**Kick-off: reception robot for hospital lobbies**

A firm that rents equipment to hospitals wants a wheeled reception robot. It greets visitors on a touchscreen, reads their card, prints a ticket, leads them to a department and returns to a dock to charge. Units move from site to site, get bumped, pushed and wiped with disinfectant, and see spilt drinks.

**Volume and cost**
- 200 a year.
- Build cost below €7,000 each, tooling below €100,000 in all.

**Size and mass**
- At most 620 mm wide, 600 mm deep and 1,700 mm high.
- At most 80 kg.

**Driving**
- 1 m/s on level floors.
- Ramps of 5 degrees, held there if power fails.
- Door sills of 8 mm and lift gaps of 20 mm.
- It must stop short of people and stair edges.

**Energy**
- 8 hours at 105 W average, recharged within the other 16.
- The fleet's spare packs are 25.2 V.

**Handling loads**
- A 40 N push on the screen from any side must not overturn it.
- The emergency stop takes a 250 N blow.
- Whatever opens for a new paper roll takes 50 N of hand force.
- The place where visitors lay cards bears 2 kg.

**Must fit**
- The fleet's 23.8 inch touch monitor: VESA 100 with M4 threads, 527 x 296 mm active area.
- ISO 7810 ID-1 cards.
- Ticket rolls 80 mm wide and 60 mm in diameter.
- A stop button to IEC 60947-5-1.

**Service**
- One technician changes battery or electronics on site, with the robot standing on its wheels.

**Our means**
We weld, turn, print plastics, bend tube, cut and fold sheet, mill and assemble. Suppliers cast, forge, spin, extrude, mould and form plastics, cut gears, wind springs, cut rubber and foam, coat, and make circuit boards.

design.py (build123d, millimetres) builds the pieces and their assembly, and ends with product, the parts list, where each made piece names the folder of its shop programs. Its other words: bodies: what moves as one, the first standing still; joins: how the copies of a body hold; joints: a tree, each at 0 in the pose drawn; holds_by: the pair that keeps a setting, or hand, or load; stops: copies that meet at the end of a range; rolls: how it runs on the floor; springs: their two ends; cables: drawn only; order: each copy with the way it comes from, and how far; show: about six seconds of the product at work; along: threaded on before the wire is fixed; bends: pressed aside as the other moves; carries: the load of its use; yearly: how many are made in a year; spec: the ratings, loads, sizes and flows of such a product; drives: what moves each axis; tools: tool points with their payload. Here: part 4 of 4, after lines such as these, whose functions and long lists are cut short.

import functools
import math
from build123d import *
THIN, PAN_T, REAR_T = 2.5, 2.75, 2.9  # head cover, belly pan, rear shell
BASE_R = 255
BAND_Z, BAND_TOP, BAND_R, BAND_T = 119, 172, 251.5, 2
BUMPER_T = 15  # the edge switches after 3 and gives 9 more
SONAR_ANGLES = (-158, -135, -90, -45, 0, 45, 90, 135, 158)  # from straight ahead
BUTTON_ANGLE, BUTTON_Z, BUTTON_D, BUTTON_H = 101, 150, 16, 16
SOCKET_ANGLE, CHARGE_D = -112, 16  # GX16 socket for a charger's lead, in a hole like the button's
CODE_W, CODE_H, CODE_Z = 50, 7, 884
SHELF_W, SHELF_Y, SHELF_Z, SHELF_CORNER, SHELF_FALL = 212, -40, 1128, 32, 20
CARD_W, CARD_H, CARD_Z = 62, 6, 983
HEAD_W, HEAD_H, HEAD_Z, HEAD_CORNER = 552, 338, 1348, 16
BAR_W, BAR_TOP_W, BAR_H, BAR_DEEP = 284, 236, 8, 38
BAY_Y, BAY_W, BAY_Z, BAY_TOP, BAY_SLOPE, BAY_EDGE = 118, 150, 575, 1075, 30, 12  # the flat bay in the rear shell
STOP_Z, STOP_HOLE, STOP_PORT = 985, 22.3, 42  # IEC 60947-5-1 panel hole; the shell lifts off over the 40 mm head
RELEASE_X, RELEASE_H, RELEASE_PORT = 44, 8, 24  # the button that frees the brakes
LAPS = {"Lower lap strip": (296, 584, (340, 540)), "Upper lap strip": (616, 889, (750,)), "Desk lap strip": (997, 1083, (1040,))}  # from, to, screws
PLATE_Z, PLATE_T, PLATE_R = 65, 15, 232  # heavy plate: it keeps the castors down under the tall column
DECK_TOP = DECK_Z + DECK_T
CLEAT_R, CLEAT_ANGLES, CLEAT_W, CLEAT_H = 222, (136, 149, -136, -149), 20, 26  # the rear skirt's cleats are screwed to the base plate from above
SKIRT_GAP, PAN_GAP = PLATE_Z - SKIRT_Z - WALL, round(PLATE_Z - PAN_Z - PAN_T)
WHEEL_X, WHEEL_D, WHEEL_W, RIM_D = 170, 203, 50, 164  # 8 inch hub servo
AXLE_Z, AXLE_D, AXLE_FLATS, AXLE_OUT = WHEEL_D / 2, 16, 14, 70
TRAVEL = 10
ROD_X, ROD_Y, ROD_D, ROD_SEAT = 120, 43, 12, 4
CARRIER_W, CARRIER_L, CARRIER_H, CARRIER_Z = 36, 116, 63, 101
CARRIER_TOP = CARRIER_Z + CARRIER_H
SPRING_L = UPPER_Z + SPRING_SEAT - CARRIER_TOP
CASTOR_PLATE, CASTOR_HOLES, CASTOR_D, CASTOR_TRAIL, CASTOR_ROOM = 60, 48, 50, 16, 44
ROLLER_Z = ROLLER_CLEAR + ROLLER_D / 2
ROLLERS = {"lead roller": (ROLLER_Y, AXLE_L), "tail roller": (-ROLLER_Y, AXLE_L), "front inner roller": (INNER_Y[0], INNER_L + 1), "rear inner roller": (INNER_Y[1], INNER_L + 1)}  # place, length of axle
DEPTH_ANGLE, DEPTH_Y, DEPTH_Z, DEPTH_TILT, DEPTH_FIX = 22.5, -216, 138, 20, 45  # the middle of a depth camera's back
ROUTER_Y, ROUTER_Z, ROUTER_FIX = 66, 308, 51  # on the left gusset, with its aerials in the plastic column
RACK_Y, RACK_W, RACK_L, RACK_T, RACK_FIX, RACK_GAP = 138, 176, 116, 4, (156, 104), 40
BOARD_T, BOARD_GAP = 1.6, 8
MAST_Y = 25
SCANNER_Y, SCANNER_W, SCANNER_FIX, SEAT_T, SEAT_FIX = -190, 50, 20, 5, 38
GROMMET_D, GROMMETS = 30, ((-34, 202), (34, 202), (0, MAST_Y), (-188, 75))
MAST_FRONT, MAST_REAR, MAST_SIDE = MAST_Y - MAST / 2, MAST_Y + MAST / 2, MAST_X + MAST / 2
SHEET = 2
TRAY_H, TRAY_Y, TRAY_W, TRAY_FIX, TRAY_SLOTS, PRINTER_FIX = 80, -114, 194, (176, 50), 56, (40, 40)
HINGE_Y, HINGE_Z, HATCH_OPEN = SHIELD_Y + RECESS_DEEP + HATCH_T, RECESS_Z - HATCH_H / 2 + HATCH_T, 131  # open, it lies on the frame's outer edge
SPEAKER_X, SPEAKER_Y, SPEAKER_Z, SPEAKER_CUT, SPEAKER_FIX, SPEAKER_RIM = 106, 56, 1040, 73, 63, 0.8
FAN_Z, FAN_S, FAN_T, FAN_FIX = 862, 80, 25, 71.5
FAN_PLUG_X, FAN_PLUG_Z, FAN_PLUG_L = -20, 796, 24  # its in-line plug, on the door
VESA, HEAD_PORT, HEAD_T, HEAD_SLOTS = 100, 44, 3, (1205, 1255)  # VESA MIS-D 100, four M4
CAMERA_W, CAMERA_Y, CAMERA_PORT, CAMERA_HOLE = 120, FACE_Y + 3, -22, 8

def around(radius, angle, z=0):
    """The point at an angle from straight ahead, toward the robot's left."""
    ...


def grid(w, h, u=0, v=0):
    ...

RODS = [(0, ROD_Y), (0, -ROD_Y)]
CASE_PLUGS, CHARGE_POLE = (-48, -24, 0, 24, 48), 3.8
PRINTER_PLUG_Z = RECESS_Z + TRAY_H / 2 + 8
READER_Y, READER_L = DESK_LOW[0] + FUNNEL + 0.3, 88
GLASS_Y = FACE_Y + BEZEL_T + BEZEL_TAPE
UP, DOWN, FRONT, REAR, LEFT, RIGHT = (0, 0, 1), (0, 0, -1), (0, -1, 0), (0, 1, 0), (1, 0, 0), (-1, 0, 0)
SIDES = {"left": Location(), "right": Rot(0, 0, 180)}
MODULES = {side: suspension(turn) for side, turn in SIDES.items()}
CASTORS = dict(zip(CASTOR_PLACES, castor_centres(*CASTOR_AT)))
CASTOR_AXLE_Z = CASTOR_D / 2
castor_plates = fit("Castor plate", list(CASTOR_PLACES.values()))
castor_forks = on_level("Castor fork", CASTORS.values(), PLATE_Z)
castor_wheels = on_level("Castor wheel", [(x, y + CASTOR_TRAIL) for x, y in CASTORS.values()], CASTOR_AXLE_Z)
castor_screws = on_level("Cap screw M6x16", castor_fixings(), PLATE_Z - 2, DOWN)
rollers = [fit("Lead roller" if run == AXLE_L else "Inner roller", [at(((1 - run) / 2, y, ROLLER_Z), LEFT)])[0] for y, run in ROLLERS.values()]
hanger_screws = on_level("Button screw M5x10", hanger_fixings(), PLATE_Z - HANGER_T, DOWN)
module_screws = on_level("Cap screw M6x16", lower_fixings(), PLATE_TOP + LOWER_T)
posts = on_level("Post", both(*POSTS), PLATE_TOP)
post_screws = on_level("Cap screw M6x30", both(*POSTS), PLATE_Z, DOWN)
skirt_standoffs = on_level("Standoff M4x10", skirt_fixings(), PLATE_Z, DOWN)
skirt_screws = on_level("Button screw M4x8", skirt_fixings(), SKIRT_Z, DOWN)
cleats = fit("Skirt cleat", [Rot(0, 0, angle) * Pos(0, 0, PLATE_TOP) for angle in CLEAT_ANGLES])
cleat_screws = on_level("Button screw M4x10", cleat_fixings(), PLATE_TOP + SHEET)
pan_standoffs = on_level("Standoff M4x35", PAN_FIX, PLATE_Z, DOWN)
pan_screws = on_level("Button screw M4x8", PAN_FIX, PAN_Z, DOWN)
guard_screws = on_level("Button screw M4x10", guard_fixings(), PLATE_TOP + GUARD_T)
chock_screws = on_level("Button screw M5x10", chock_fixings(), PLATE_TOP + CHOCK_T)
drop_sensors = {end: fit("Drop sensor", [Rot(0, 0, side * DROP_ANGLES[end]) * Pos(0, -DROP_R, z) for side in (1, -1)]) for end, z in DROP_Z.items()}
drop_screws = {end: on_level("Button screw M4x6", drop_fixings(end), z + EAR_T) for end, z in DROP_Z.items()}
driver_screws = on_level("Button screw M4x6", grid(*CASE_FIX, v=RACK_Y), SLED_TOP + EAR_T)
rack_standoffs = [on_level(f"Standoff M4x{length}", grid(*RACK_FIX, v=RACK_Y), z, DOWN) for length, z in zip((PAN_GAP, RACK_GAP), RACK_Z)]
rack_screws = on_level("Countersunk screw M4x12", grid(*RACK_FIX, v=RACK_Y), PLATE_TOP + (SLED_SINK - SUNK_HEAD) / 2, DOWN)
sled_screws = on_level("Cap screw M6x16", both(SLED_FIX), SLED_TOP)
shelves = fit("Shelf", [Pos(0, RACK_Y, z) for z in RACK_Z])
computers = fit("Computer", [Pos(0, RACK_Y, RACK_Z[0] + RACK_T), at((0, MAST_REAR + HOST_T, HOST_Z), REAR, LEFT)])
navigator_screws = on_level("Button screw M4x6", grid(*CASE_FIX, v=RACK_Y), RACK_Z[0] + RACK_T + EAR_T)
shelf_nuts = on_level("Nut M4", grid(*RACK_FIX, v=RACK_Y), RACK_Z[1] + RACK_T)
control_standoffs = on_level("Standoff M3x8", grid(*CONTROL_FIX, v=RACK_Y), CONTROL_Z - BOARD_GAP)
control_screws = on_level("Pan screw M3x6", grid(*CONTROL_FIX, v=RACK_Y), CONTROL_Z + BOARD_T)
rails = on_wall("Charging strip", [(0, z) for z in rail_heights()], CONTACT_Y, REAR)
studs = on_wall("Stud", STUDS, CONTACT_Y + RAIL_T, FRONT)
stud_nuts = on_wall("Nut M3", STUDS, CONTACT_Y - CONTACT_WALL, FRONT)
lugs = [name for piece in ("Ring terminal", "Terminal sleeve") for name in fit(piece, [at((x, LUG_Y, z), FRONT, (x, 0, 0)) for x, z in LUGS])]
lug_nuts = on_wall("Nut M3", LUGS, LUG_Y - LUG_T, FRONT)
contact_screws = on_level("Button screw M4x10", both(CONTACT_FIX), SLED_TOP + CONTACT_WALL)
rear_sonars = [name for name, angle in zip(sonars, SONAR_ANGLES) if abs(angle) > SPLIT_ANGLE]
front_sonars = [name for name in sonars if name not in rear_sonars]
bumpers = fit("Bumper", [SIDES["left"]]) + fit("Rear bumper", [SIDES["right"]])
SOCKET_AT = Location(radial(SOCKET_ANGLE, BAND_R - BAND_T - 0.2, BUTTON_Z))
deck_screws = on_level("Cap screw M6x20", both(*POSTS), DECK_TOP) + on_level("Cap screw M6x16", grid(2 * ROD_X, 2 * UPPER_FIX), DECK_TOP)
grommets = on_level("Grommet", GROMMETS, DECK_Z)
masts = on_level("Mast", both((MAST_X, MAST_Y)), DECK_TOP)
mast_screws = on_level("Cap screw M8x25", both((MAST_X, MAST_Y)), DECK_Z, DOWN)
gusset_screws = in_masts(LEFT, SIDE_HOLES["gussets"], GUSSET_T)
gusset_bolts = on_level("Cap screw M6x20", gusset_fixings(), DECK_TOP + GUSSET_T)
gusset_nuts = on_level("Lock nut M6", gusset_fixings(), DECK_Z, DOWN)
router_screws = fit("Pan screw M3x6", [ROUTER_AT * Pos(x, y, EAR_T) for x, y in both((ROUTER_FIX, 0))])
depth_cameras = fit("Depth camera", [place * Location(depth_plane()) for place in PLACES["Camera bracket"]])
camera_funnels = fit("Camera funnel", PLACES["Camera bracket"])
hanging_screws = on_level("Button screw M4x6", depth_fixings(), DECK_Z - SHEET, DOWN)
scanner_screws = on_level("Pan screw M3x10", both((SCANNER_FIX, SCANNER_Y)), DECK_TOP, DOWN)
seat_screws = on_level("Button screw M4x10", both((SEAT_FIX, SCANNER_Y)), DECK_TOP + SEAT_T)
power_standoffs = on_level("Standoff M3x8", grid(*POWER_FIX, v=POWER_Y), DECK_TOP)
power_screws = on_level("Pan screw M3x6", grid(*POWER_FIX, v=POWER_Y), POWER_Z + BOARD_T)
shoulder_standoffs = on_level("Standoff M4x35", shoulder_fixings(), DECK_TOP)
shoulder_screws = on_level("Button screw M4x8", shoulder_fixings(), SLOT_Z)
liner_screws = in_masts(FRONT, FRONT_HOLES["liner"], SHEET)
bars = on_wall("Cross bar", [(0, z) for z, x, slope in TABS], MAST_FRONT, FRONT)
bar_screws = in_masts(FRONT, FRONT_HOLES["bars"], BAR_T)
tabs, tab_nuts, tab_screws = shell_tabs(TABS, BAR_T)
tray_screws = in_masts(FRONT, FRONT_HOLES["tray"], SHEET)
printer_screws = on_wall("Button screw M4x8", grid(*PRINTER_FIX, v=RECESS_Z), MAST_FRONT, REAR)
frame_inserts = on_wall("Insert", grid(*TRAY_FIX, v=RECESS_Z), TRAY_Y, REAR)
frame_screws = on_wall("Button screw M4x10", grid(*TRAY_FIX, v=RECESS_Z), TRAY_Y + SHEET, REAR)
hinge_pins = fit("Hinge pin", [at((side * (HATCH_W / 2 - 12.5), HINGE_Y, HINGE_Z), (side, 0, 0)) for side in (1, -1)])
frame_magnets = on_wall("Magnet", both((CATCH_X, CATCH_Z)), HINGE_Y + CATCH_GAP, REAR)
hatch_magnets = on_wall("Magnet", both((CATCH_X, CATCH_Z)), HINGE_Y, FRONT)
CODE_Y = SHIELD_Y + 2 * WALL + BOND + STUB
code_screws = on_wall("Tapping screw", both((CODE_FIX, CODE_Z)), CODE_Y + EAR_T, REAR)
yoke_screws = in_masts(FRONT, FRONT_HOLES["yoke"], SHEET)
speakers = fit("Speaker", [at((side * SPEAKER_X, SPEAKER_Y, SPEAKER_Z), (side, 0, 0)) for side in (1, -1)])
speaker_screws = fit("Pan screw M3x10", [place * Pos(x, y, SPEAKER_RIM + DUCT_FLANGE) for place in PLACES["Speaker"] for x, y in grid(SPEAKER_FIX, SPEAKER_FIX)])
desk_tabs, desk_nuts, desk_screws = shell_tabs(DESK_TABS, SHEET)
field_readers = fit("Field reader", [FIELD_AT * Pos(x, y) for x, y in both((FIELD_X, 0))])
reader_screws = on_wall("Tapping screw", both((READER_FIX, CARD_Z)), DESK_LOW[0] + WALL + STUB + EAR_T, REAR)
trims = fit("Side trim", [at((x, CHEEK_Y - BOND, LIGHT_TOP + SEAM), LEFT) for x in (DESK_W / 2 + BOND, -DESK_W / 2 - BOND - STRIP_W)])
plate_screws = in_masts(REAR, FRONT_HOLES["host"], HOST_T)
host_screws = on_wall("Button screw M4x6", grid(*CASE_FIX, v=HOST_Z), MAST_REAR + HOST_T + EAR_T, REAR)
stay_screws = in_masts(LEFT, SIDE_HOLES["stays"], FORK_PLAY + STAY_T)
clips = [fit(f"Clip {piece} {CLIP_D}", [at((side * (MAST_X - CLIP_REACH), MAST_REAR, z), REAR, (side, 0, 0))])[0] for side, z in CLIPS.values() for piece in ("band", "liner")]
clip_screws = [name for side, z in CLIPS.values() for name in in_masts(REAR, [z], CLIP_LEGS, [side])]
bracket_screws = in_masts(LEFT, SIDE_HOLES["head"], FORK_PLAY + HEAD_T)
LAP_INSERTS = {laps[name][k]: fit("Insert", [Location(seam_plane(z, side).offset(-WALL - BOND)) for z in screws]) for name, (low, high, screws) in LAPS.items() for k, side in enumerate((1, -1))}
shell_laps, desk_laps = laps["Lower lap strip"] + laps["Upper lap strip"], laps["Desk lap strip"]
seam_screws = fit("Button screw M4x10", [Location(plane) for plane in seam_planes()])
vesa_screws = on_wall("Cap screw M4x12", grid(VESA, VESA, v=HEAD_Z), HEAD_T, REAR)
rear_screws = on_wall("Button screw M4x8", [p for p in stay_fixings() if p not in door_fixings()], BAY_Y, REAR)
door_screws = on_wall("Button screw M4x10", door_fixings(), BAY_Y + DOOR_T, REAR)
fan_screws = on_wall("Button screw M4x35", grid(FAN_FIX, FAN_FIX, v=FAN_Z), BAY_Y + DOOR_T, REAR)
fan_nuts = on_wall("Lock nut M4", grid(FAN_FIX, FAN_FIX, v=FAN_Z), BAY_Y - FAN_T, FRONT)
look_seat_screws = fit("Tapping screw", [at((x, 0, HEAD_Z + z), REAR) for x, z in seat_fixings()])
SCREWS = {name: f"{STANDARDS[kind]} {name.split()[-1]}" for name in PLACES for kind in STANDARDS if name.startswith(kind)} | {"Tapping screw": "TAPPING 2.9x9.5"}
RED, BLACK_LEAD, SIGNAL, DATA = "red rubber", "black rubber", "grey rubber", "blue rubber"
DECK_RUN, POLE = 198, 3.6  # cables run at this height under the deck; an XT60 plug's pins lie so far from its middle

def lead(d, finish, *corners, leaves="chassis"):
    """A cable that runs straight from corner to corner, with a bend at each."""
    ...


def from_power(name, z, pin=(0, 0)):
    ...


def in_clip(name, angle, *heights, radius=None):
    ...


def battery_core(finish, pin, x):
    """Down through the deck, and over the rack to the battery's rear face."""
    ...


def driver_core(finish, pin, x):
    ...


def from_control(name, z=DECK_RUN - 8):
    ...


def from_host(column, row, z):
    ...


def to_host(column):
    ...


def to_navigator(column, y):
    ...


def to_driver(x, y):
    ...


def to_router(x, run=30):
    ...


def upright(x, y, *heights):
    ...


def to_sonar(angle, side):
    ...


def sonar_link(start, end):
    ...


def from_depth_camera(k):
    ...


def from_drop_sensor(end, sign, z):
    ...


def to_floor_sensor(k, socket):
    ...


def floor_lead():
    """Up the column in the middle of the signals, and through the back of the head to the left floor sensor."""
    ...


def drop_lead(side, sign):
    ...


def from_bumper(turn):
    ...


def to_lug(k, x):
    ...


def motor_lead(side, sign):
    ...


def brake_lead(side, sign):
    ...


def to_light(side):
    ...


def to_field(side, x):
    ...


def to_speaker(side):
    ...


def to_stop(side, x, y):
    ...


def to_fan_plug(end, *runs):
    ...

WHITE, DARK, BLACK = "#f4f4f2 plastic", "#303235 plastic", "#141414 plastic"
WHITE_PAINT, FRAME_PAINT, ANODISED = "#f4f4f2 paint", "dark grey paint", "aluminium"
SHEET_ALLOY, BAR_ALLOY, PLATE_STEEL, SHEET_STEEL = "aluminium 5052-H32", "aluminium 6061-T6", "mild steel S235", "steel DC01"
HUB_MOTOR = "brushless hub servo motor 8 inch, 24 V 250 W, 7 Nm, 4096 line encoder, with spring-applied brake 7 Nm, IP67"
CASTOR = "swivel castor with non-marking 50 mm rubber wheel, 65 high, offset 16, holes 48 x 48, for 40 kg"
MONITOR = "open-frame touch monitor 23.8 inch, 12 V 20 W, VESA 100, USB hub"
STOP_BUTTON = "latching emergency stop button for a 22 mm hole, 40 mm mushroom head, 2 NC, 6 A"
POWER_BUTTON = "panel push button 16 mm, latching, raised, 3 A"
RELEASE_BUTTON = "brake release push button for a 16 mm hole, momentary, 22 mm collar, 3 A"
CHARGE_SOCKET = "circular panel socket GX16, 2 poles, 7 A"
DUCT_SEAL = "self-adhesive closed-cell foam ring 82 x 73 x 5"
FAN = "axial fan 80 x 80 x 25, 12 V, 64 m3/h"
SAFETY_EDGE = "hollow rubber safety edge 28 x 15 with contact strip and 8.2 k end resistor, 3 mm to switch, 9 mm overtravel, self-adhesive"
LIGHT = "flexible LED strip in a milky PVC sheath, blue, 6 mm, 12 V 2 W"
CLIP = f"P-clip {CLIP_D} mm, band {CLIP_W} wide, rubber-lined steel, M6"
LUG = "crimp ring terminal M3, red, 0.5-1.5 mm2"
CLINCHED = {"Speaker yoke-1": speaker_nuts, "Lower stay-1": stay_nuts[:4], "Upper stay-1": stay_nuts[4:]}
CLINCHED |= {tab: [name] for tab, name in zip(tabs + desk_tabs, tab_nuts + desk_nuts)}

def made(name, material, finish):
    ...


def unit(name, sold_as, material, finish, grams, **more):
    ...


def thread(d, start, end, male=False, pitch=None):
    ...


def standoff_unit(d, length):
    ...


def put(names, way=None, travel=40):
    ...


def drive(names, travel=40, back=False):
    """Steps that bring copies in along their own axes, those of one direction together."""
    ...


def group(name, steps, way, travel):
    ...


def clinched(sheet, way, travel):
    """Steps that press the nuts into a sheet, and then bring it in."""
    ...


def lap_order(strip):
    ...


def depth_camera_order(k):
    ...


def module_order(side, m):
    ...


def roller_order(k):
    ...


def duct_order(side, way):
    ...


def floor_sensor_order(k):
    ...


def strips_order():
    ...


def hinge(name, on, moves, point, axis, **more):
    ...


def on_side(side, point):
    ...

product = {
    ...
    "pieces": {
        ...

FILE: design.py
        **made("Camera funnel", "PA12", DARK),
        **made("Sensor seat", "PA12", WHITE),
        **made("Left speaker duct", "PA12", DARK),
        **made("Right speaker duct", "PA12", DARK),
        **{name: entry for strip in LAPS for name, entry in made(strip, "PA12", WHITE).items()},
        **made("Scanner seal", "rubber EPDM", "black rubber"),
        **made("Slot seal", "foam", "black foam"),
        **made("Contact carrier", "ABS", DARK),
        **made("Base plate", PLATE_STEEL, "zinc steel"),
        **made("Rack sled", PLATE_STEEL, "zinc steel"),
        **made("Battery chock", PLATE_STEEL, "zinc steel"),
        **made("Skirt cleat", SHEET_STEEL, "zinc steel"),
        **made("Deck", PLATE_STEEL, "zinc steel"),
        **made("Camera bracket", SHEET_STEEL, "zinc steel"),
        **made("Scanner seat", PLATE_STEEL, "zinc steel"),
        **made("Shelf", PLATE_STEEL, "zinc steel"),
        **made("Computer plate", PLATE_STEEL, "zinc steel"),
        **made("Slot liner", SHEET_ALLOY, "black paint"),
        **made("Service door", SHEET_ALLOY, WHITE_PAINT),
        **made("Battery guard", SHEET_STEEL, FRAME_PAINT),
        **made("Roller hanger", PLATE_STEEL, FRAME_PAINT),
        **made("Left gusset", PLATE_STEEL, FRAME_PAINT),
        **made("Right gusset", PLATE_STEEL, FRAME_PAINT),
        **made("Head bracket", PLATE_STEEL, FRAME_PAINT),
        **made("Cross bar", PLATE_STEEL, "zinc steel"),
        **made("Shell tab", SHEET_STEEL, "zinc steel"),
        **made("Printer tray", SHEET_STEEL, "zinc steel"),
        **made("Speaker yoke", SHEET_STEEL, "zinc steel"),
        **made("Lower stay", SHEET_ALLOY, WHITE_PAINT),
        **made("Upper stay", SHEET_ALLOY, WHITE_PAINT),
        **made("Charging strip", "copper", "nickel"),
        **made("Battery pad", "foam", "black foam"),
        **made("Chock pad", "foam", "black foam"),
        **made("Carrier", BAR_ALLOY, ANODISED),
        **made("Clamp cap", BAR_ALLOY, ANODISED),
        **made("Lower block", BAR_ALLOY, ANODISED),
        **made("Upper block", BAR_ALLOY, ANODISED),
        **made("Post", "free-cutting steel 11SMnPb30", "zinc steel"),
        **made("Mast", "aluminium 6063-T6", ANODISED),
        **made("Guide rod", "hardened shaft steel", "steel"),
        **made("Roller axle", "stainless steel 303", "stainless steel"),
        **made("Lead roller", "acetal (POM)", BLACK),
        **made("Inner axle", "stainless steel 303", "stainless steel"),
        **made("Inner roller", "acetal (POM)", BLACK),
        **made("Spring", "spring steel", "blackened steel"),
        **made("Bump stop", "rubber", "black rubber"),
        **made("Droop stop", "rubber", "black rubber"),
        **made("Power board", "FR4", "green"),
        **made("Controller board", "FR4", "green"),
        **made("Bezel tape", "foam", "black foam"),
        **unit("Hub motor stator", HUB_MOTOR, "steel", "steel", 2000),
        **unit("Hub motor brake", HUB_MOTOR, "steel", "steel", 600),
        **unit("Hub motor rotor", HUB_MOTOR, "aluminium", "black paint", 1500),
        **unit("Tyre", HUB_MOTOR, "rubber", "black rubber", 600),
        **unit("Bush", "linear ball bush 12 x 21 x 30, standard, 410 N", "bearing steel", "ground steel", 32),
        **unit("Castor plate", CASTOR, "zinc steel", "zinc steel", 86),
        **unit("Castor fork", CASTOR, "zinc steel", "zinc steel", 93),
        **unit("Castor wheel", CASTOR, "rubber", "grey rubber", 33),
        **unit("Battery", "lithium-ion battery pack 25.2 V 40 Ah with protection board and thermistor, in a case with a recessed grip", "lithium cells", "#2d5fa8 plastic", 7000),
        **unit("Servo driver", "two-channel hub servo driver 20 to 55 V, 2 x 15 A, 30 A peak, CAN, 24 V enable input", "aluminium", "black paint", 450),
        **unit("Computer", "fanless box computer 12 V 20 W, with Ethernet, USB, serial port and audio amplifier", "aluminium", "#55585c paint", 750),
        **unit("Router", "wireless router 2.4 and 5 GHz with two rod aerials, 12 V 4 W", "steel", "black paint", 230),
        **unit("Laser scanner", "planar laser scanner 10 m, 270 degrees, 12 V 4 W, Ethernet", "PC", BLACK, 130, threads=[thread(3, (x, 0, 0), (x, 0, 7)) for x in (SCANNER_FIX, -SCANNER_FIX)]),
        **unit("Depth camera", "infrared stereo depth camera, 87 x 58 degrees, 5 V 2 W, USB", "aluminium", "black paint", 75, threads=[thread(3, (x, 0, 0), (x, 0, 6)) for x in (DEPTH_FIX / 2, -DEPTH_FIX / 2)]),
        **unit("Drop sensor", "infrared distance sensor 40 to 500 mm, analogue, 3.3 V", "ABS", BLACK, 6),
        **unit("Floor sensor", "infrared time-of-flight distance sensor 0.1 to 8 m, 2 degrees, 250 Hz, 12 V 0.4 W, RS485", "ABS", BLACK, 8),
        **unit("Sonar", "twin ultrasonic range sensor 12 V, RS485", "ABS", BLACK, 22),
        **unit("Bumper", SAFETY_EDGE + ", 1050 long", "rubber EPDM", "#141414 rubber", 307),
        **unit("Rear bumper", SAFETY_EDGE + ", 450 long", "rubber EPDM", "#141414 rubber", 130),
        **unit("Power button", POWER_BUTTON, "aluminium", BLACK, 14, threads=[thread(BUTTON_D, (0, 0, -0.5), (0, 0, -12), True, 1)]),
        **unit("Power button nut", POWER_BUTTON, "brass", "nickel", 3, threads=[thread(BUTTON_D, (0, 0, 0), (0, 0, 3), pitch=1)]),
        **unit("Charge socket", CHARGE_SOCKET, "zinc", "nickel", 10, threads=[thread(CHARGE_D, (0, 0, 0.5), (0, 0, 11), True, 1)]),
        **unit("Charge socket nut", CHARGE_SOCKET, "brass", "nickel", 1.3, threads=[thread(CHARGE_D, (0, 0, 0), (0, 0, 2), pitch=1)]),
        **unit("Release button", RELEASE_BUTTON, "aluminium", BLACK, 12, threads=[thread(BUTTON_D, (0, 0, -0.5), (0, 0, -12), True, 1)]),
        **unit("Release button nut", RELEASE_BUTTON, "brass", "nickel", 3, threads=[thread(BUTTON_D, (0, 0, 0), (0, 0, 3), pitch=1)]),
        **unit("Stop button", STOP_BUTTON, "pa6", "yellow plastic", 14, threads=[thread(22, (0, 0, -13), (0, 0, -0.5), True, 1.5)]),
        **unit("Stop button head", STOP_BUTTON, "pa6", "red plastic", 14),
        **unit("Stop button nut", STOP_BUTTON, "pa6", "grey plastic", 4, threads=[thread(22, (0, 0, 0), (0, 0, 6), pitch=1.5)]),
        **unit("Stop button contacts", STOP_BUTTON, "pa6", "grey plastic", 28),
        **unit("Fan frame", FAN, "pbt, glass-filled", "black plastic", 44),
        **unit("Fan rotor", FAN, "pbt, glass-filled", "dark grey plastic", 30),
        **unit("Fan plug", "in-line connector, 2 poles, keyed, self-adhesive", "pa6", "black plastic", 1.5),
        **unit("Speaker", "square-frame loudspeaker 3 inch, 4 ohm 10 W", "zinc steel", "black paint", 178),
        **unit("Printer", "kiosk thermal ticket printer 80 mm with cutter, 9 to 36 V 40 W, USB", "steel", "dark grey plastic", 950, threads=[thread(4, (x, MAST_FRONT - SHEET, z), (x, MAST_FRONT - SHEET - 9, z)) for x, z in grid(*PRINTER_FIX)]),
        **unit("Paper roll", "thermal paper roll 80 x 60", "paper", "white paper", 190, prop=True),
        **unit("Code scanner", "barcode scan engine 5 V 1.5 W, USB", "ABS", BLACK, 30),
        **unit("Card reader", "insert card reader ISO 7816, 5 V 1 W, USB", "ABS", BLACK, 120),
        **unit("Field reader", "contactless card reader module 13.56 MHz, self-adhesive, 5 V 1 W, USB", "FR4", "green", 25),
        **unit("Touch glass", MONITOR, "glass", "#38517a paint", 1330),
        **unit("Screen", MONITOR, "steel", "zinc steel", 3500, threads=[thread(4, (x, -THIN, z), (x, -THIN - 10, z)) for x, z in grid(VESA, VESA)]),
        **unit("Camera strip", "notebook camera module, colour and infrared, with two microphones, 5 V 2 W, USB", "FR4", BLACK, 12),
        **unit("Notice", "self-adhesive printed label 240 x 8, wipe-proof: please do not lean on the robot", "PVC", "yellow plastic", 0.5),
        **unit("Left light strip", LIGHT, "PVC", "#6aa5ee plastic", 20),
        **unit("Right light strip", LIGHT, "PVC", "#6aa5ee plastic", 20),
        **unit("Grommet", "rubber grommet for a 30 mm hole in 5 mm plate, bore 24", "rubber", "black rubber", 5),
        **unit("Left duct seal", DUCT_SEAL, "foam", "black foam", 0.7),
        **unit("Right duct seal", DUCT_SEAL, "foam", "black foam", 0.7),
        **unit("Clip band 10", CLIP, "zinc steel", "zinc steel", 9.3),
        **unit("Clip liner 10", CLIP, "rubber", "black rubber", 1.5, flexible=True),
        **unit("Ring terminal", LUG, "copper, tinned", "tin", 0.42),
        **unit("Terminal sleeve", LUG, "pvc", "red plastic", 0.08),
        **standoff_unit(3, BOARD_GAP),
        **standoff_unit(4, SKIRT_GAP),
        **standoff_unit(4, PAN_GAP),
        **standoff_unit(4, RACK_GAP),
        **{name: {"bought": sold_as} for name, sold_as in SCREWS.items()},
        "Lock nut M6": {"bought": "ISO7040 M6"},
        "Lock nut M4": {"bought": "ISO10511 M4"},
        "Clinch nut M4": {"bought": "CLINCH M4"},
        "Clinch nut M3": {"bought": "CLINCH M3"},
        "Nut M4": {"bought": "ISO4032 M4"},
        "Nut M3": {"bought": "ISO4032 M3"},
        "Stud": {"bought": "STUD M3x16"},
        "Insert": {"bought": "INSERT M4x8"},
        "Magnet": {"bought": "MAGNET 6x3"},
        "Hinge pin": {"bought": "ISO2338 3x20"},
    },
    "bodies": {
        "chassis": ["Base plate-1"],
        **{f"{side} carriage": [n for key in ("carrier", "upper bushes", "lower bushes", "stator", "cap", "cap screws") for n in m[key]] for side, m in MODULES.items()},
        **{f"{side} wheel": m["wheel"] for side, m in MODULES.items()},
        **{f"{corner} fork": [fork] for corner, fork in zip(CASTORS, castor_forks)},
        **{f"{corner} castor wheel": [wheel] for corner, wheel in zip(CASTORS, castor_wheels)},
        **{name: [roller] for name, roller in zip(ROLLERS, rollers)},
        "hatch": ["Hatch-1", *hatch_magnets],
        "stop button": ["Stop button head-1"],
        "fan": ["Fan rotor-1"],
    },
    "joins": [
        *[[bush, m["carrier"][0], "glue"] for m in MODULES.values() for bush in m["upper bushes"] + m["lower bushes"]],  # retaining compound
        *[[stop, m[seat][0], "glue"] for m in MODULES.values() for kind, seat in (("bump", "upper"), ("droop", "lower")) for stop in m[kind]],
        ["Battery pad-1", "Battery guard-1", "glue"],
        ["Chock pad-1", "Battery chock-1", "glue"],
        *[[f"{side} duct seal-1", f"{side} speaker duct-1", "glue"] for side in ("Left", "Right")],
        ["Scanner seal-1", "Front shoulder-1", "glue"],
        ["Slot seal-1", "Slot liner-1", "glue"],
        ["Fan plug-1", "Service door-1", "glue"],
        *[[stud, rails[k // 2], "press"] for k, stud in enumerate(studs)],
        *[[grommet, "Deck-1", "snap"] for grommet in grommets],
        *[[name, "Skirt-1", "glue"] for name in ["Sonar band-1", bumpers[0]]],
        *[[name, "Rear skirt-1", "glue"] for name in ["Rear band-1", bumpers[1], *cleats]],
        *[[sonar, "Sonar band-1", "glue"] for sonar in front_sonars],
        *[[sonar, "Rear band-1", "glue"] for sonar in rear_sonars],
        *[[funnel, camera, "glue"] for funnel, camera in zip(camera_funnels, depth_cameras)],  # double-sided tape
        *[[name, "Front shell-1", "glue"] for name in ["Collar-1", "Scoop-1", "Left light strip-1", "Right light strip-1", *tabs, *shell_laps]],
        ["Hatch frame-1", "Shield-1", "glue"],
        *[[name, "Hatch frame-1", "glue"] for name in hinge_pins + frame_magnets],
        *[[magnet, "Hatch-1", "glue"] for magnet in hatch_magnets],
        *[[insert, "Hatch frame-1", "press"] for insert in frame_inserts],  # knurled, and melted in with heat
        *[[insert, strip, "press"] for strip, inserts in LAP_INSERTS.items() for insert in inserts],
        *[[name, sheet, "press"] for sheet, names in CLINCHED.items() for name in names],
        *[[name, "Card desk-1", "glue"] for name in trims + desk_tabs + desk_laps + field_readers],
        ["Paper roll-1", "Printer-1", "rests"],
        *[["Bezel tape-1", name, "glue"] for name in ("Touch glass-1", "Bezel-1")],
        ["Notice-1", "Bezel-1", "glue"],
        ["Camera strip-1", "Camera bar-1", "glue"],
        ["Camera bar-1", "Head cover-1", "glue"],  # double-sided tape, which peels off for service
    ],
    "joints": [
        *[{"name": f"{side} suspension", "type": "slide", "on": "chassis", "moves": f"{side} carriage", "at": on_side(side, (ROD_X, ROD_Y, CARRIER_Z + CARRIER_H / 2)), "axis": UP, "range": [-TRAVEL, TRAVEL], "holds_by": "load"} for side in SIDES],
        *[hinge(f"{side} wheel", f"{side} carriage", f"{side} wheel", on_side(side, (WHEEL_X, 0, AXLE_Z)), LEFT) for side in SIDES],
        *[hinge(f"{corner} swivel", "chassis", f"{corner} fork", (x, y, PLATE_Z - 6), UP) for corner, (x, y) in CASTORS.items()],
        *[hinge(f"{corner} castor", f"{corner} fork", f"{corner} castor wheel", (x, y + CASTOR_TRAIL, CASTOR_AXLE_Z), LEFT) for corner, (x, y) in CASTORS.items()],
        *[hinge(name, "chassis", name, (0, y, ROLLER_Z), LEFT) for name, (y, run) in ROLLERS.items()],
        hinge("hatch", "chassis", "hatch", (0, HINGE_Y, HINGE_Z), LEFT, range=[0, HATCH_OPEN], holds_by="hand"),  # magnets keep it shut, its weight keeps it open
        {"name": "stop button", "type": "slide", "on": "chassis", "moves": "stop button", "at": (0, BAY_Y + 10, STOP_Z), "axis": FRONT, "range": [0, 5]},
        hinge("fan", "chassis", "fan", (0, BAY_Y - FAN_T / 2, FAN_Z), FRONT),
    ],
    "stops": [
        *[{"joint": f"{side} suspension", "at": -TRAVEL, "between": [m["carrier"][0], m["droop"][0]]} for side, m in MODULES.items()],
        *[{"joint": "hatch", "at": angle, "between": ["Hatch-1", "Hatch frame-1"]} for angle in (0, HATCH_OPEN)],
    ],
    "bends": [[m["bump"][0], m["carrier"][0]] for m in MODULES.values()],
    "springs": [
        {"copy": spring, "from": ["chassis", on_side(side, (ROD_X, y, CARRIER_TOP + SPRING_L))], "to": [f"{side} carriage", on_side(side, (ROD_X, y, CARRIER_TOP))]}
        for side, m in MODULES.items()
        for spring, (x, y) in zip(m["springs"], RODS)
    ],
    "drives": [{"joint": f"{side} wheel", "by": [m["stator"][0], m["wheel"][0]], "rated": 7, "peak": 18, "speed": 565, "brake": True} for side, m in MODULES.items()],
    "rolls": {"along": FRONT, "wheels": [[f"{side} wheel", m["wheel"][1]] for side, m in MODULES.items()] + [[f"{corner} castor", wheel] for corner, wheel in zip(CASTORS, castor_wheels)]},
    "tools": [{"on": "Card desk-1", "at": (0, SHELF_Y - 15, SHELF_Z - 5), "payload_kg": 2}],  # it has no arm: this is what a visitor lays on the card desk
    "carries": [{"on": ["Card desk-1"], "newtons": 20}],
    # Rails, all made on the power board:
    #   25.2 V, 30 A fuse, from the battery through the main relay K1: printer (2 A), stop circuit and three converters.
    #   The power button closes K1, the controller board holds it, and lets it go at a tenth of the charge, which is left for the brake release
    #   25.2 V drive rail, 21 A, through the drive relay K2: servo driver; its two channels feed the hub motors (10.5 A each) and read their encoders.
    #   K4 precharges it through 47 ohm and a resettable fuse, and is open once K2 has closed
    #   25.2 V brake rail, 1 A, through the stop button and the brake relay K3: both brakes, which close whenever it is dead
    #   25.2 V release feed, 1 A, by its own fuse straight from the battery's plug: while the release button is held the brakes are open, and the robot can be pushed
    #   12 V base, 3.2 A: navigation computer (depth cameras on its USB), router, laser scanner, fan, controller board (12 V to sonars and floor sensors, 3.3 V to the drop sensors)
    #   12 V host, 2.2 A and 4.1 A with both speakers at full power: host computer; readers, code scanner and camera take 5 V from USB
    #   12 V screen, 2 A: screen, light strips
    #   29.8 V, 4.4 A from the dock through the outer charging strips, or from a charger's lead in the charge socket, each through a diode, and a fuse.
    #   The lead also wakes a pack that has cut out, and feeds the brake release. The middle strip, or the lead's voltage, tells the controller board;
    #   it then lets the host shut down, and switches off the host, screen, drive and brake rails, so that 2.8 A charge the pack in 15 hours
    # Stop button: one NC contact lies in the coils of K2, K3 and K4, the other in the brake rail and the servo driver's enable input, so that either stops the motors.
    # The controller board reads both contacts and both rails back. It starts only after a reset on the screen, and only if the drive rail has fallen with K2 and K4 open.
    # Bumpers (watched by their end resistors), drop sensors and the RS485 chains of sonars and floor sensors go to the controller board, which drops K2 and K3 without the computers.
    # From 1 m/s it stops in 340 mm, with 70 ms of delay; the floor sensors see the floor 580 mm ahead of the front castors.
    # It reverses at 0.1 m/s, and laser, depth cameras and sonars slow it to that within 0.3 m of anything. It then stops in 8 mm, with 50 ms of delay:
    # within the 9 mm that a bumper gives after it has switched, and the 90 mm or more by which the drop sensors lead the castors.
    "cables": [
        # battery, charger, driver and motors
        battery_core(RED, -POLE, -41.5),
        battery_core(BLACK_LEAD, POLE, -36.5),
        driver_core(BLACK_LEAD, -POLE, -31),
        driver_core(RED, POLE, -26),
        lead(2.5, BLACK_LEAD, *from_power("charger", 247, (0, 2.5)), (-54, 200, 247), *upright(-40, 209, 247, 205), *to_lug(0, 56)),
        lead(2.5, RED, *from_power("charger", 256, (0, -2.5)), (-56, 204, 256), *upright(-35, 211, 256, 190), (-61, 216, 176), *to_lug(2, 61)[1:]),
        lead(4, RED, *from_power("socket", 272), (-84, 152, 272), *upright(*GROMMETS[3], 250, 208), (-205, 82, 185), *[(SOCKET_AT * Pos(0, 0, -depth)).position for depth in (26, 7.5)]),
        motor_lead("left", 1),
        motor_lead("right", -1),
        brake_lead("left", 1),
        brake_lead("right", -1),
        # 12 V and the power button in the base
        lead(4, RED, *from_power("navigator", 252), *upright(41, 200, 252, DECK_RUN), *to_navigator(4, 200)),
        lead(3, RED, *from_power("controller", 252), *upright(33, 196, 252, DECK_RUN - 8), *reversed(from_control("supply"))),
        lead(3, RED, *from_power("router", ROUTER_Z - 30), *to_router(-30, 60)),
        lead(3, RED, *from_power("scanner", 256), (22, 20, 256), (-10, -130, DECK_TOP + 15), (-10, SCANNER_Y + 20, DECK_TOP + 15)),
        lead(3, SIGNAL, *from_power("button", 257), (4, 186, 257), *upright(30, 208, 252, DECK_RUN), (120, 206, DECK_RUN), (172, 168, DECK_RUN), (210, 105, DECK_RUN), *[around(BAND_R - depth, BUTTON_ANGLE, BUTTON_Z) for depth in (34, 16)]),
        # network
        lead(4, DATA, (10, SCANNER_Y + 20, DECK_TOP + 15), *[(x, y, DECK_TOP + 15) for x, y in ((10, -120), (114, -20), (114, 135))], (114, 135, ROUTER_Z - 10), *to_router(9, 37)),
        lead(4, DATA, *reversed(to_router(-9, 66)), (25.5, 170, ROUTER_Z - 9), (25.5, 184, 256), *upright(25.5, 202, 238, DECK_RUN), *to_navigator(3, 200)),
        lead(4, DATA, *reversed(to_router(30)), (40, 100, 385), *in_clip("feeds", 225, 440, 590), *to_host(3)),
        lead(3.5, BLACK_LEAD, *from_depth_camera(0), (92, -135, 206), (-20, -60, 206), (-20, 199, 206), *to_navigator(1, 199)),
        lead(3.5, BLACK_LEAD, *from_depth_camera(1), (-34, -160, 206), (-50, 0, 206), (-50, 199, 206), *to_navigator(0, 199)),
        # controller board: power board, CAN, serial link, dock, bumpers, drop sensors, sonars
        lead(4, SIGNAL, *from_power("link", 254), *upright(0, MAST_Y + 4, 254, 203), *reversed(from_control("link", 203))),
        lead(3, SIGNAL, *from_control("driver"), (13, 200, DECK_RUN - 8), *to_driver(CASE_PLUGS[3], 200)),
        lead(3, SIGNAL, *from_control("navigator"), (0, 200, DECK_RUN - 8), *to_navigator(2, 200)),
        lead(2.5, SIGNAL, *from_control("dock"), (-12, 216, DECK_RUN - 8), *to_lug(1, 56)),
        lead(3, SIGNAL, *from_bumper(0), *[(x, y, DECK_RUN - 8) for x, y in ((140, -135), (86, -100), (86, RACK_Y - 7))], *reversed(from_control("front bumper"))),
        lead(3, SIGNAL, *from_bumper(180), (-130, RACK_Y, DECK_RUN - 8), *reversed(from_control("rear bumper"))),
        drop_lead("left", 1),
        drop_lead("right", -1),
        lead(3, SIGNAL, *from_drop_sensor("rear", 1, 108), *upright(80, 212, 122, 212), (0, 180, 212), *reversed(from_control("left rear drop", 212))),
        lead(3, SIGNAL, *from_drop_sensor("rear", -1, 108), *upright(-80, 212, 122, 200), *reversed(from_control("right rear drop", 200))),
        lead(3, SIGNAL, *from_control("sonars"), (72, 205, DECK_RUN - 8), *to_sonar(SONAR_ANGLES[-1], 1)),
        *[sonar_link(start, end) for start, end in zip(SONAR_ANGLES, SONAR_ANGLES[1:])],
        # feeds and stop circuit up the column
        lead(4, RED, *from_power("host", 330), *in_clip("feeds", 135, 430, 560), *to_host(4)),
        lead(4, RED, *from_power("screen", 266), (4, 44, 300), *in_clip("feeds", -45, 370, 495), (24, 47, 540), *upright(22, 36, 600, 900), *upright(4, 34, 980, 1050), (22, 50, 1095), *in_clip("head", 0, 1130, 1190), (20, 50, 1225), *upright(9, 22, 1300, HEAD_Z), (9, -THIN - 6, HEAD_Z)),
        lead(4, RED, *from_power("printer", 280), *in_clip("feeds", 45, 350, 540), (20, 52, 580), *upright(16, 26, 640, PRINTER_PLUG_Z), (16, MAST_FRONT - SHEET - 11, PRINTER_PLUG_Z)),
        lead(2.5, RED, *from_power("fan", 300), *in_clip("signals", 240, 440, 520), *upright(-36, 100, 640, 770), *upright(20, 104, 770, 680), *to_fan_plug(-1, 104, -8)),  # its loop lets the door come away

        lead(2.5, RED, *to_fan_plug(1, 0, FAN_Z - FAN_S / 2 - FAN_PLUG_Z - FAN_PLUG_L / 2)),
        lead(2.5, RED, *from_power("left light", 300), *in_clip("signals", 60, 385, 495), (-14, 46, 525), (16, 14, 600), *to_light(1)),
        lead(2.5, RED, *from_power("right light", 270), *in_clip("signals", 0, 345, 525), (-20, 47, 560), (-16, 14, 620), *to_light(-1)),
        lead(3, SIGNAL, *from_power("stop", 275, (-1.5, 0)), (-30, 66, 330), *in_clip("signals", 300, 400, 590), (-24, 50, 630), *to_stop(-1, -24, 38)),
        lead(3, SIGNAL, *from_power("stop", 340, (1.5, 0)), *in_clip("signals", 180, 430, 570), (-14, 54, 610), *to_stop(1, -8, 33)),
        lead(2.5, SIGNAL, *from_power("release", 300), (-34, 76, 380), *in_clip("signals", 120, 440, 540), (-4, 52, 590), *upright(3, 38, 650, 895), (14, 84, 925), *upright(RELEASE_X, 84, 945, STOP_Z), (RELEASE_X, BAY_Y - REAR_T - 16, STOP_Z)),
        # floor sensors
        floor_lead(),
        lead(3, SIGNAL, *reversed(to_floor_sensor(0, -1)), *to_floor_sensor(1, 1)),
        # host: printer, readers, speakers, screen and camera
        lead(3.5, BLACK_LEAD, *from_host(1, 0, PRINTER_PLUG_Z), (-16, 40, PRINTER_PLUG_Z), (-16, MAST_FRONT - SHEET - 11, PRINTER_PLUG_Z)),
        lead(3.5, BLACK_LEAD, *from_host(2, 0, 840), (9, 58, CODE_Z), (18, -20, CODE_Z), (18, CODE_Y + 8.5, CODE_Z)),
        lead(3.5, BLACK_LEAD, *from_host(1, 1, CARD_Z + 4), (-20, 20, CARD_Z + 4), (-20, READER_Y + READER_L - 6, CARD_Z + 4)),
        lead(3.5, BLACK_LEAD, *from_host(3, 0, SPEAKER_Z - 15), (16, 20, SPEAKER_Z - 15), *to_field(1, 16)),
        lead(3.5, BLACK_LEAD, *from_host(0, 1, 960), (-24, 56, SPEAKER_Z - 15), (-16, 20, SPEAKER_Z - 15), *to_field(-1, -16)),
        lead(2.5, SIGNAL, *from_host(4, 0, 960), *to_speaker(1)),
        lead(2.5, SIGNAL, *from_host(0, 0, 960), *to_speaker(-1)),
        lead(5, DATA, *from_host(3, 1, 1050), *in_clip("head", 180, 1120, 1195), (-4, 54, 1250), *upright(-9, 24, 1300, HEAD_Z), (-9, -THIN - 6, HEAD_Z)),
        # The camera's lead is plugged into the screen before the head cover goes on, and into the camera before the bar is taped down; its slack goes back through the hole
        lead(1, "white rubber", *[(0, y, HEAD_Z + HEAD_H / 2 + 3.6) for y in (CAMERA_Y + 3, CAMERA_PORT)], *[(x, CAMERA_PORT, HEAD_Z + z) for x, z in ((0, 145), (40, 145), (40, 120), (0, 120), (0, 95))]),
    ],
    # Screws without a lock nut go in with medium thread locker, except where they bear on plastic
    # Service is from the rear, with the robot on its wheels. The rear shell comes off for fuses, router and host computer. With the rear shoulder and the
    # rear skirt off too, the rack is unplugged and slides out on its sled after two screws, and the battery slides out behind it.
    "order": [
        put("Base plate-1"),
        *[put(parts, DOWN, 80) for parts in zip(castor_plates, castor_forks, castor_wheels)],
        *drive(castor_screws, 80),
        *[step for side, m in MODULES.items() for step in module_order(side, m)],
        *drive(module_screws, 150),
        *drive(skirt_standoffs + pan_standoffs, 60),
        put(drop_sensors["front"], UP, 150),
        *group("chock", [put("Battery chock-1"), put("Chock pad-1", REAR, 20)], UP, 150),
        *group("guard", [put("Battery guard-1"), put("Battery pad-1", DOWN, 120)], UP, 150),
        *drive(drop_screws["front"] + chock_screws + guard_screws, 150),
        put(posts, UP, 150),
        *drive(post_screws, 80),
        *group(
            "deck",
            [
                put("Deck-1"),
                put(grommets, UP, 20),
                put(masts, UP, 20),
                *drive(mast_screws),
                put("Left gusset-1", LEFT),
                put("Right gusset-1", RIGHT),
                *drive(gusset_screws + gusset_bolts),
                *drive(gusset_nuts),
                put("Router-1", LEFT),
                *drive(router_screws),
                *depth_camera_order(0),
                *depth_camera_order(1),
                *drive(hanging_screws, 110),
                *group("scanner", [put("Scanner seat-1"), put("Laser scanner-1", UP), *drive(scanner_screws)], UP, 30),
                *drive(seat_screws + power_standoffs + shoulder_standoffs),
                put("Power board-1", UP, 220),
                *drive(power_screws),
            ],
            UP,
            120,
        ),
        *drive(deck_screws),
        *[step for k in range(len(ROLLERS)) for step in roller_order(k)],
        *drive(hanger_screws),
        *group(
            "skirt",
            [
                put("Skirt-1"),
                put("Sonar band-1", UP),
                *drive(front_sonars, 25, back=True),
                put("Power button-1", around(1, BUTTON_ANGLE), 30),
                put("Power button nut-1", around(-1, BUTTON_ANGLE), 30),
                put("Charge socket-1", around(-1, SOCKET_ANGLE), 30),
                put("Charge socket nut-1", around(1, SOCKET_ANGLE), 30),
                put(bumpers[0], DOWN, 80),
            ],
            DOWN,
            190,
        ),
        *drive(skirt_screws, 60),
        put("Belly pan-1", DOWN, 60),
        *drive(pan_screws),
        put("Battery-1", REAR, 370),
        *group(
            "rack",
            [
                put("Rack sled-1"),
                put(["Servo driver-1", *drop_sensors["rear"]], UP),
                *group("contacts", [put("Contact carrier-1"), *strips_order(), *drive(stud_nuts, 15), put(lugs, FRONT, 15), *drive(lug_nuts, 15)], UP, 40),
                *drive(driver_screws + drop_screws["rear"] + contact_screws),
                *group(
                    "shelves",
                    [
                        put(shelves[0]),
                        *drive(rack_standoffs[0], 20),
                        *drive(rack_standoffs[1], 20, back=True),
                        put(computers[0], UP, 60),
                        *drive(navigator_screws, 60),
                        put(shelves[1], UP, 20),
                        *drive(shelf_nuts + control_standoffs, 20),
                        put("Controller board-1", UP, 20),
                        *drive(control_screws, 20),
                    ],
                    UP,
                    100,
                ),
                *drive(rack_screws, 20),
            ],
            REAR,
            190,
        ),
        *drive(sled_screws, 170),
        *group(
            "rear skirt",
            [
                put("Rear skirt-1"),
                *[put(cleat, around(-1, angle), 30) for cleat, angle in zip(cleats, CLEAT_ANGLES)],
                put("Rear band-1", UP),
                *drive(rear_sonars, 25, back=True),
                put(bumpers[1], REAR, 120),
            ],
            REAR,
            140,
        ),
        *drive(cleat_screws, 170),
        {"put": ["Front shoulder-1"], "path": [[0, 0, 45], [0, -270, 0]]},
        put("Scanner seal-1", UP),
        put("Rear shoulder-1", REAR, 270),
        *drive(shoulder_screws),
        {"group": "liner", "steps": [put("Slot liner-1"), put("Slot seal-1", DOWN, 20)]},
        {"put": ["@liner"], "path": [[0, 0, 45], [0, -260, 0]]},
        *drive(liner_screws, 250),
        put(bars + ["Printer tray-1"], FRONT, 100),
        *clinched("Speaker yoke-1", FRONT, 100),
        *drive(bar_screws + tray_screws + yoke_screws, 130),
        *drive(speakers, 50),
        *duct_order("Left", LEFT),
        *duct_order("Right", RIGHT),
        *drive(speaker_screws),
        put("Printer-1", FRONT, 130),
        *drive(printer_screws, 60),
        {"put": ["Paper roll-1"], "path": [[0, 0, 3], [0, -110, 0]]},
        put("Head bracket-1", FRONT, 60),
        *drive(bracket_screws),
        *group(
            "front shell",
            [
                put("Front shell-1"),
                put("Collar-1", FRONT, 140),
                put("Left light strip-1", FRONT, 80),
                put("Right light strip-1", FRONT, 80),
                put("Scoop-1", REAR, 90),
                *[step for tab in tabs for step in clinched(tab, REAR, 40)],
                *[step for strip in shell_laps for step in lap_order(strip)],
            ],
            FRONT,
            260,
        ),
        *drive(tab_screws),
        *group(
            "shield",
            [
                put("Shield-1"),
                *group(
                    "hatch frame",
                    [
                        put("Hatch frame-1"),
                        *drive(frame_inserts, 20),
                        put(frame_magnets, FRONT, 20),
                        *group("hatch", [put("Hatch-1"), put(hatch_magnets, REAR, 20)], FRONT, 30),
                        *drive(hinge_pins),
                        put("Code scanner-1", REAR),
                        *drive(code_screws),
                    ],
                    REAR,
                    60,
                ),
            ],
            FRONT,
            160,
        ),
        *drive(frame_screws, 170),
        *group(
            "card desk",
            [
                put("Card desk-1"),
                *drive(field_readers, 30, back=True),
                put("Card reader-1", REAR, 150),
                *drive(reader_screws, 60),
                put(trims, FRONT, 90),
                *[step for tab in desk_tabs for step in clinched(tab, REAR, 40)],
                *[step for strip in desk_laps for step in lap_order(strip)],
            ],
            FRONT,
            160,
        ),
        *drive(desk_screws, 100),
        put("Computer plate-1", REAR),
        *drive(plate_screws),
        put(computers[1], REAR),
        *drive(host_screws),
        put(clips, REAR),
        *drive(clip_screws),
        *clinched("Lower stay-1", REAR, 110),
        *group(
            "upper stay",
            [
                put("Upper stay-1"),
                *drive(CLINCHED["Upper stay-1"], 15),
                put(["Stop button-1", "Stop button head-1"], REAR, 30),
                put("Release button-1", REAR, 30),
                put(["Stop button nut-1", "Release button nut-1"], FRONT),
                put("Stop button contacts-1", FRONT),
            ],
            REAR,
            110,
        ),
        *drive(stay_screws),
        *group(
            "head",
            [
                put(["Screen-1", "Touch glass-1"]),
                put("Bezel tape-1", FRONT, 20),
                put("Bezel-1", FRONT),
                put("Notice-1", FRONT, 20),
                *group("head cover", [put("Head cover-1"), *floor_sensor_order(0), *floor_sensor_order(1), *drive(look_seat_screws, 20)], REAR, 40),
                *group("camera", [put("Camera bar-1"), put("Camera strip-1", DOWN, 20)], UP, 20),
            ],
            FRONT,
            100,
        ),
        *drive(vesa_screws, 60),
        put("Rear shell-1", REAR, 260),
        *drive(rear_screws + seam_screws),
        *group("door", [put("Service door-1"), put(["Fan frame-1", "Fan rotor-1"], FRONT), *drive(fan_screws, 45), *drive(fan_nuts), put("Fan plug-1", FRONT)], REAR, 60),
        *drive(door_screws),
    ],
    "show": [
        {"move": {"roll": 700}, "seconds": 2},
        {"move": {"left suspension": 3, "right suspension": 3}, "seconds": 0.4},
        {"move": {"left suspension": 0, "right suspension": 0}, "seconds": 0.4},
        {"move": {"hatch": 125}, "seconds": 1},
        {"move": {"hatch": 0}, "seconds": 1},
        {"move": {"roll": 0}, "seconds": 2},
    ],
    "spec": {
        "size": [HEAD_W, 2 * (BASE_R + BUMPER_T), HEAD_Z + HEAD_H / 2 + BAR_H],
        "grams": 73000,
        "volts": 25.2,
        "watts": 105,
        "run_hours": 8,
        "mates": [["Head bracket-1", "VESA 100"]],
        "loads": [{"on": "Touch glass-1", "newtons": 40, "way": REAR, "at": (0, GLASS_Y, HEAD_Z)}, {"joint": "hatch", "newtons": 50}, {"on": "Stop button-1", "newtons": 250, "way": FRONT, "at": (0, BAY_Y, STOP_Z)}],
    },
}
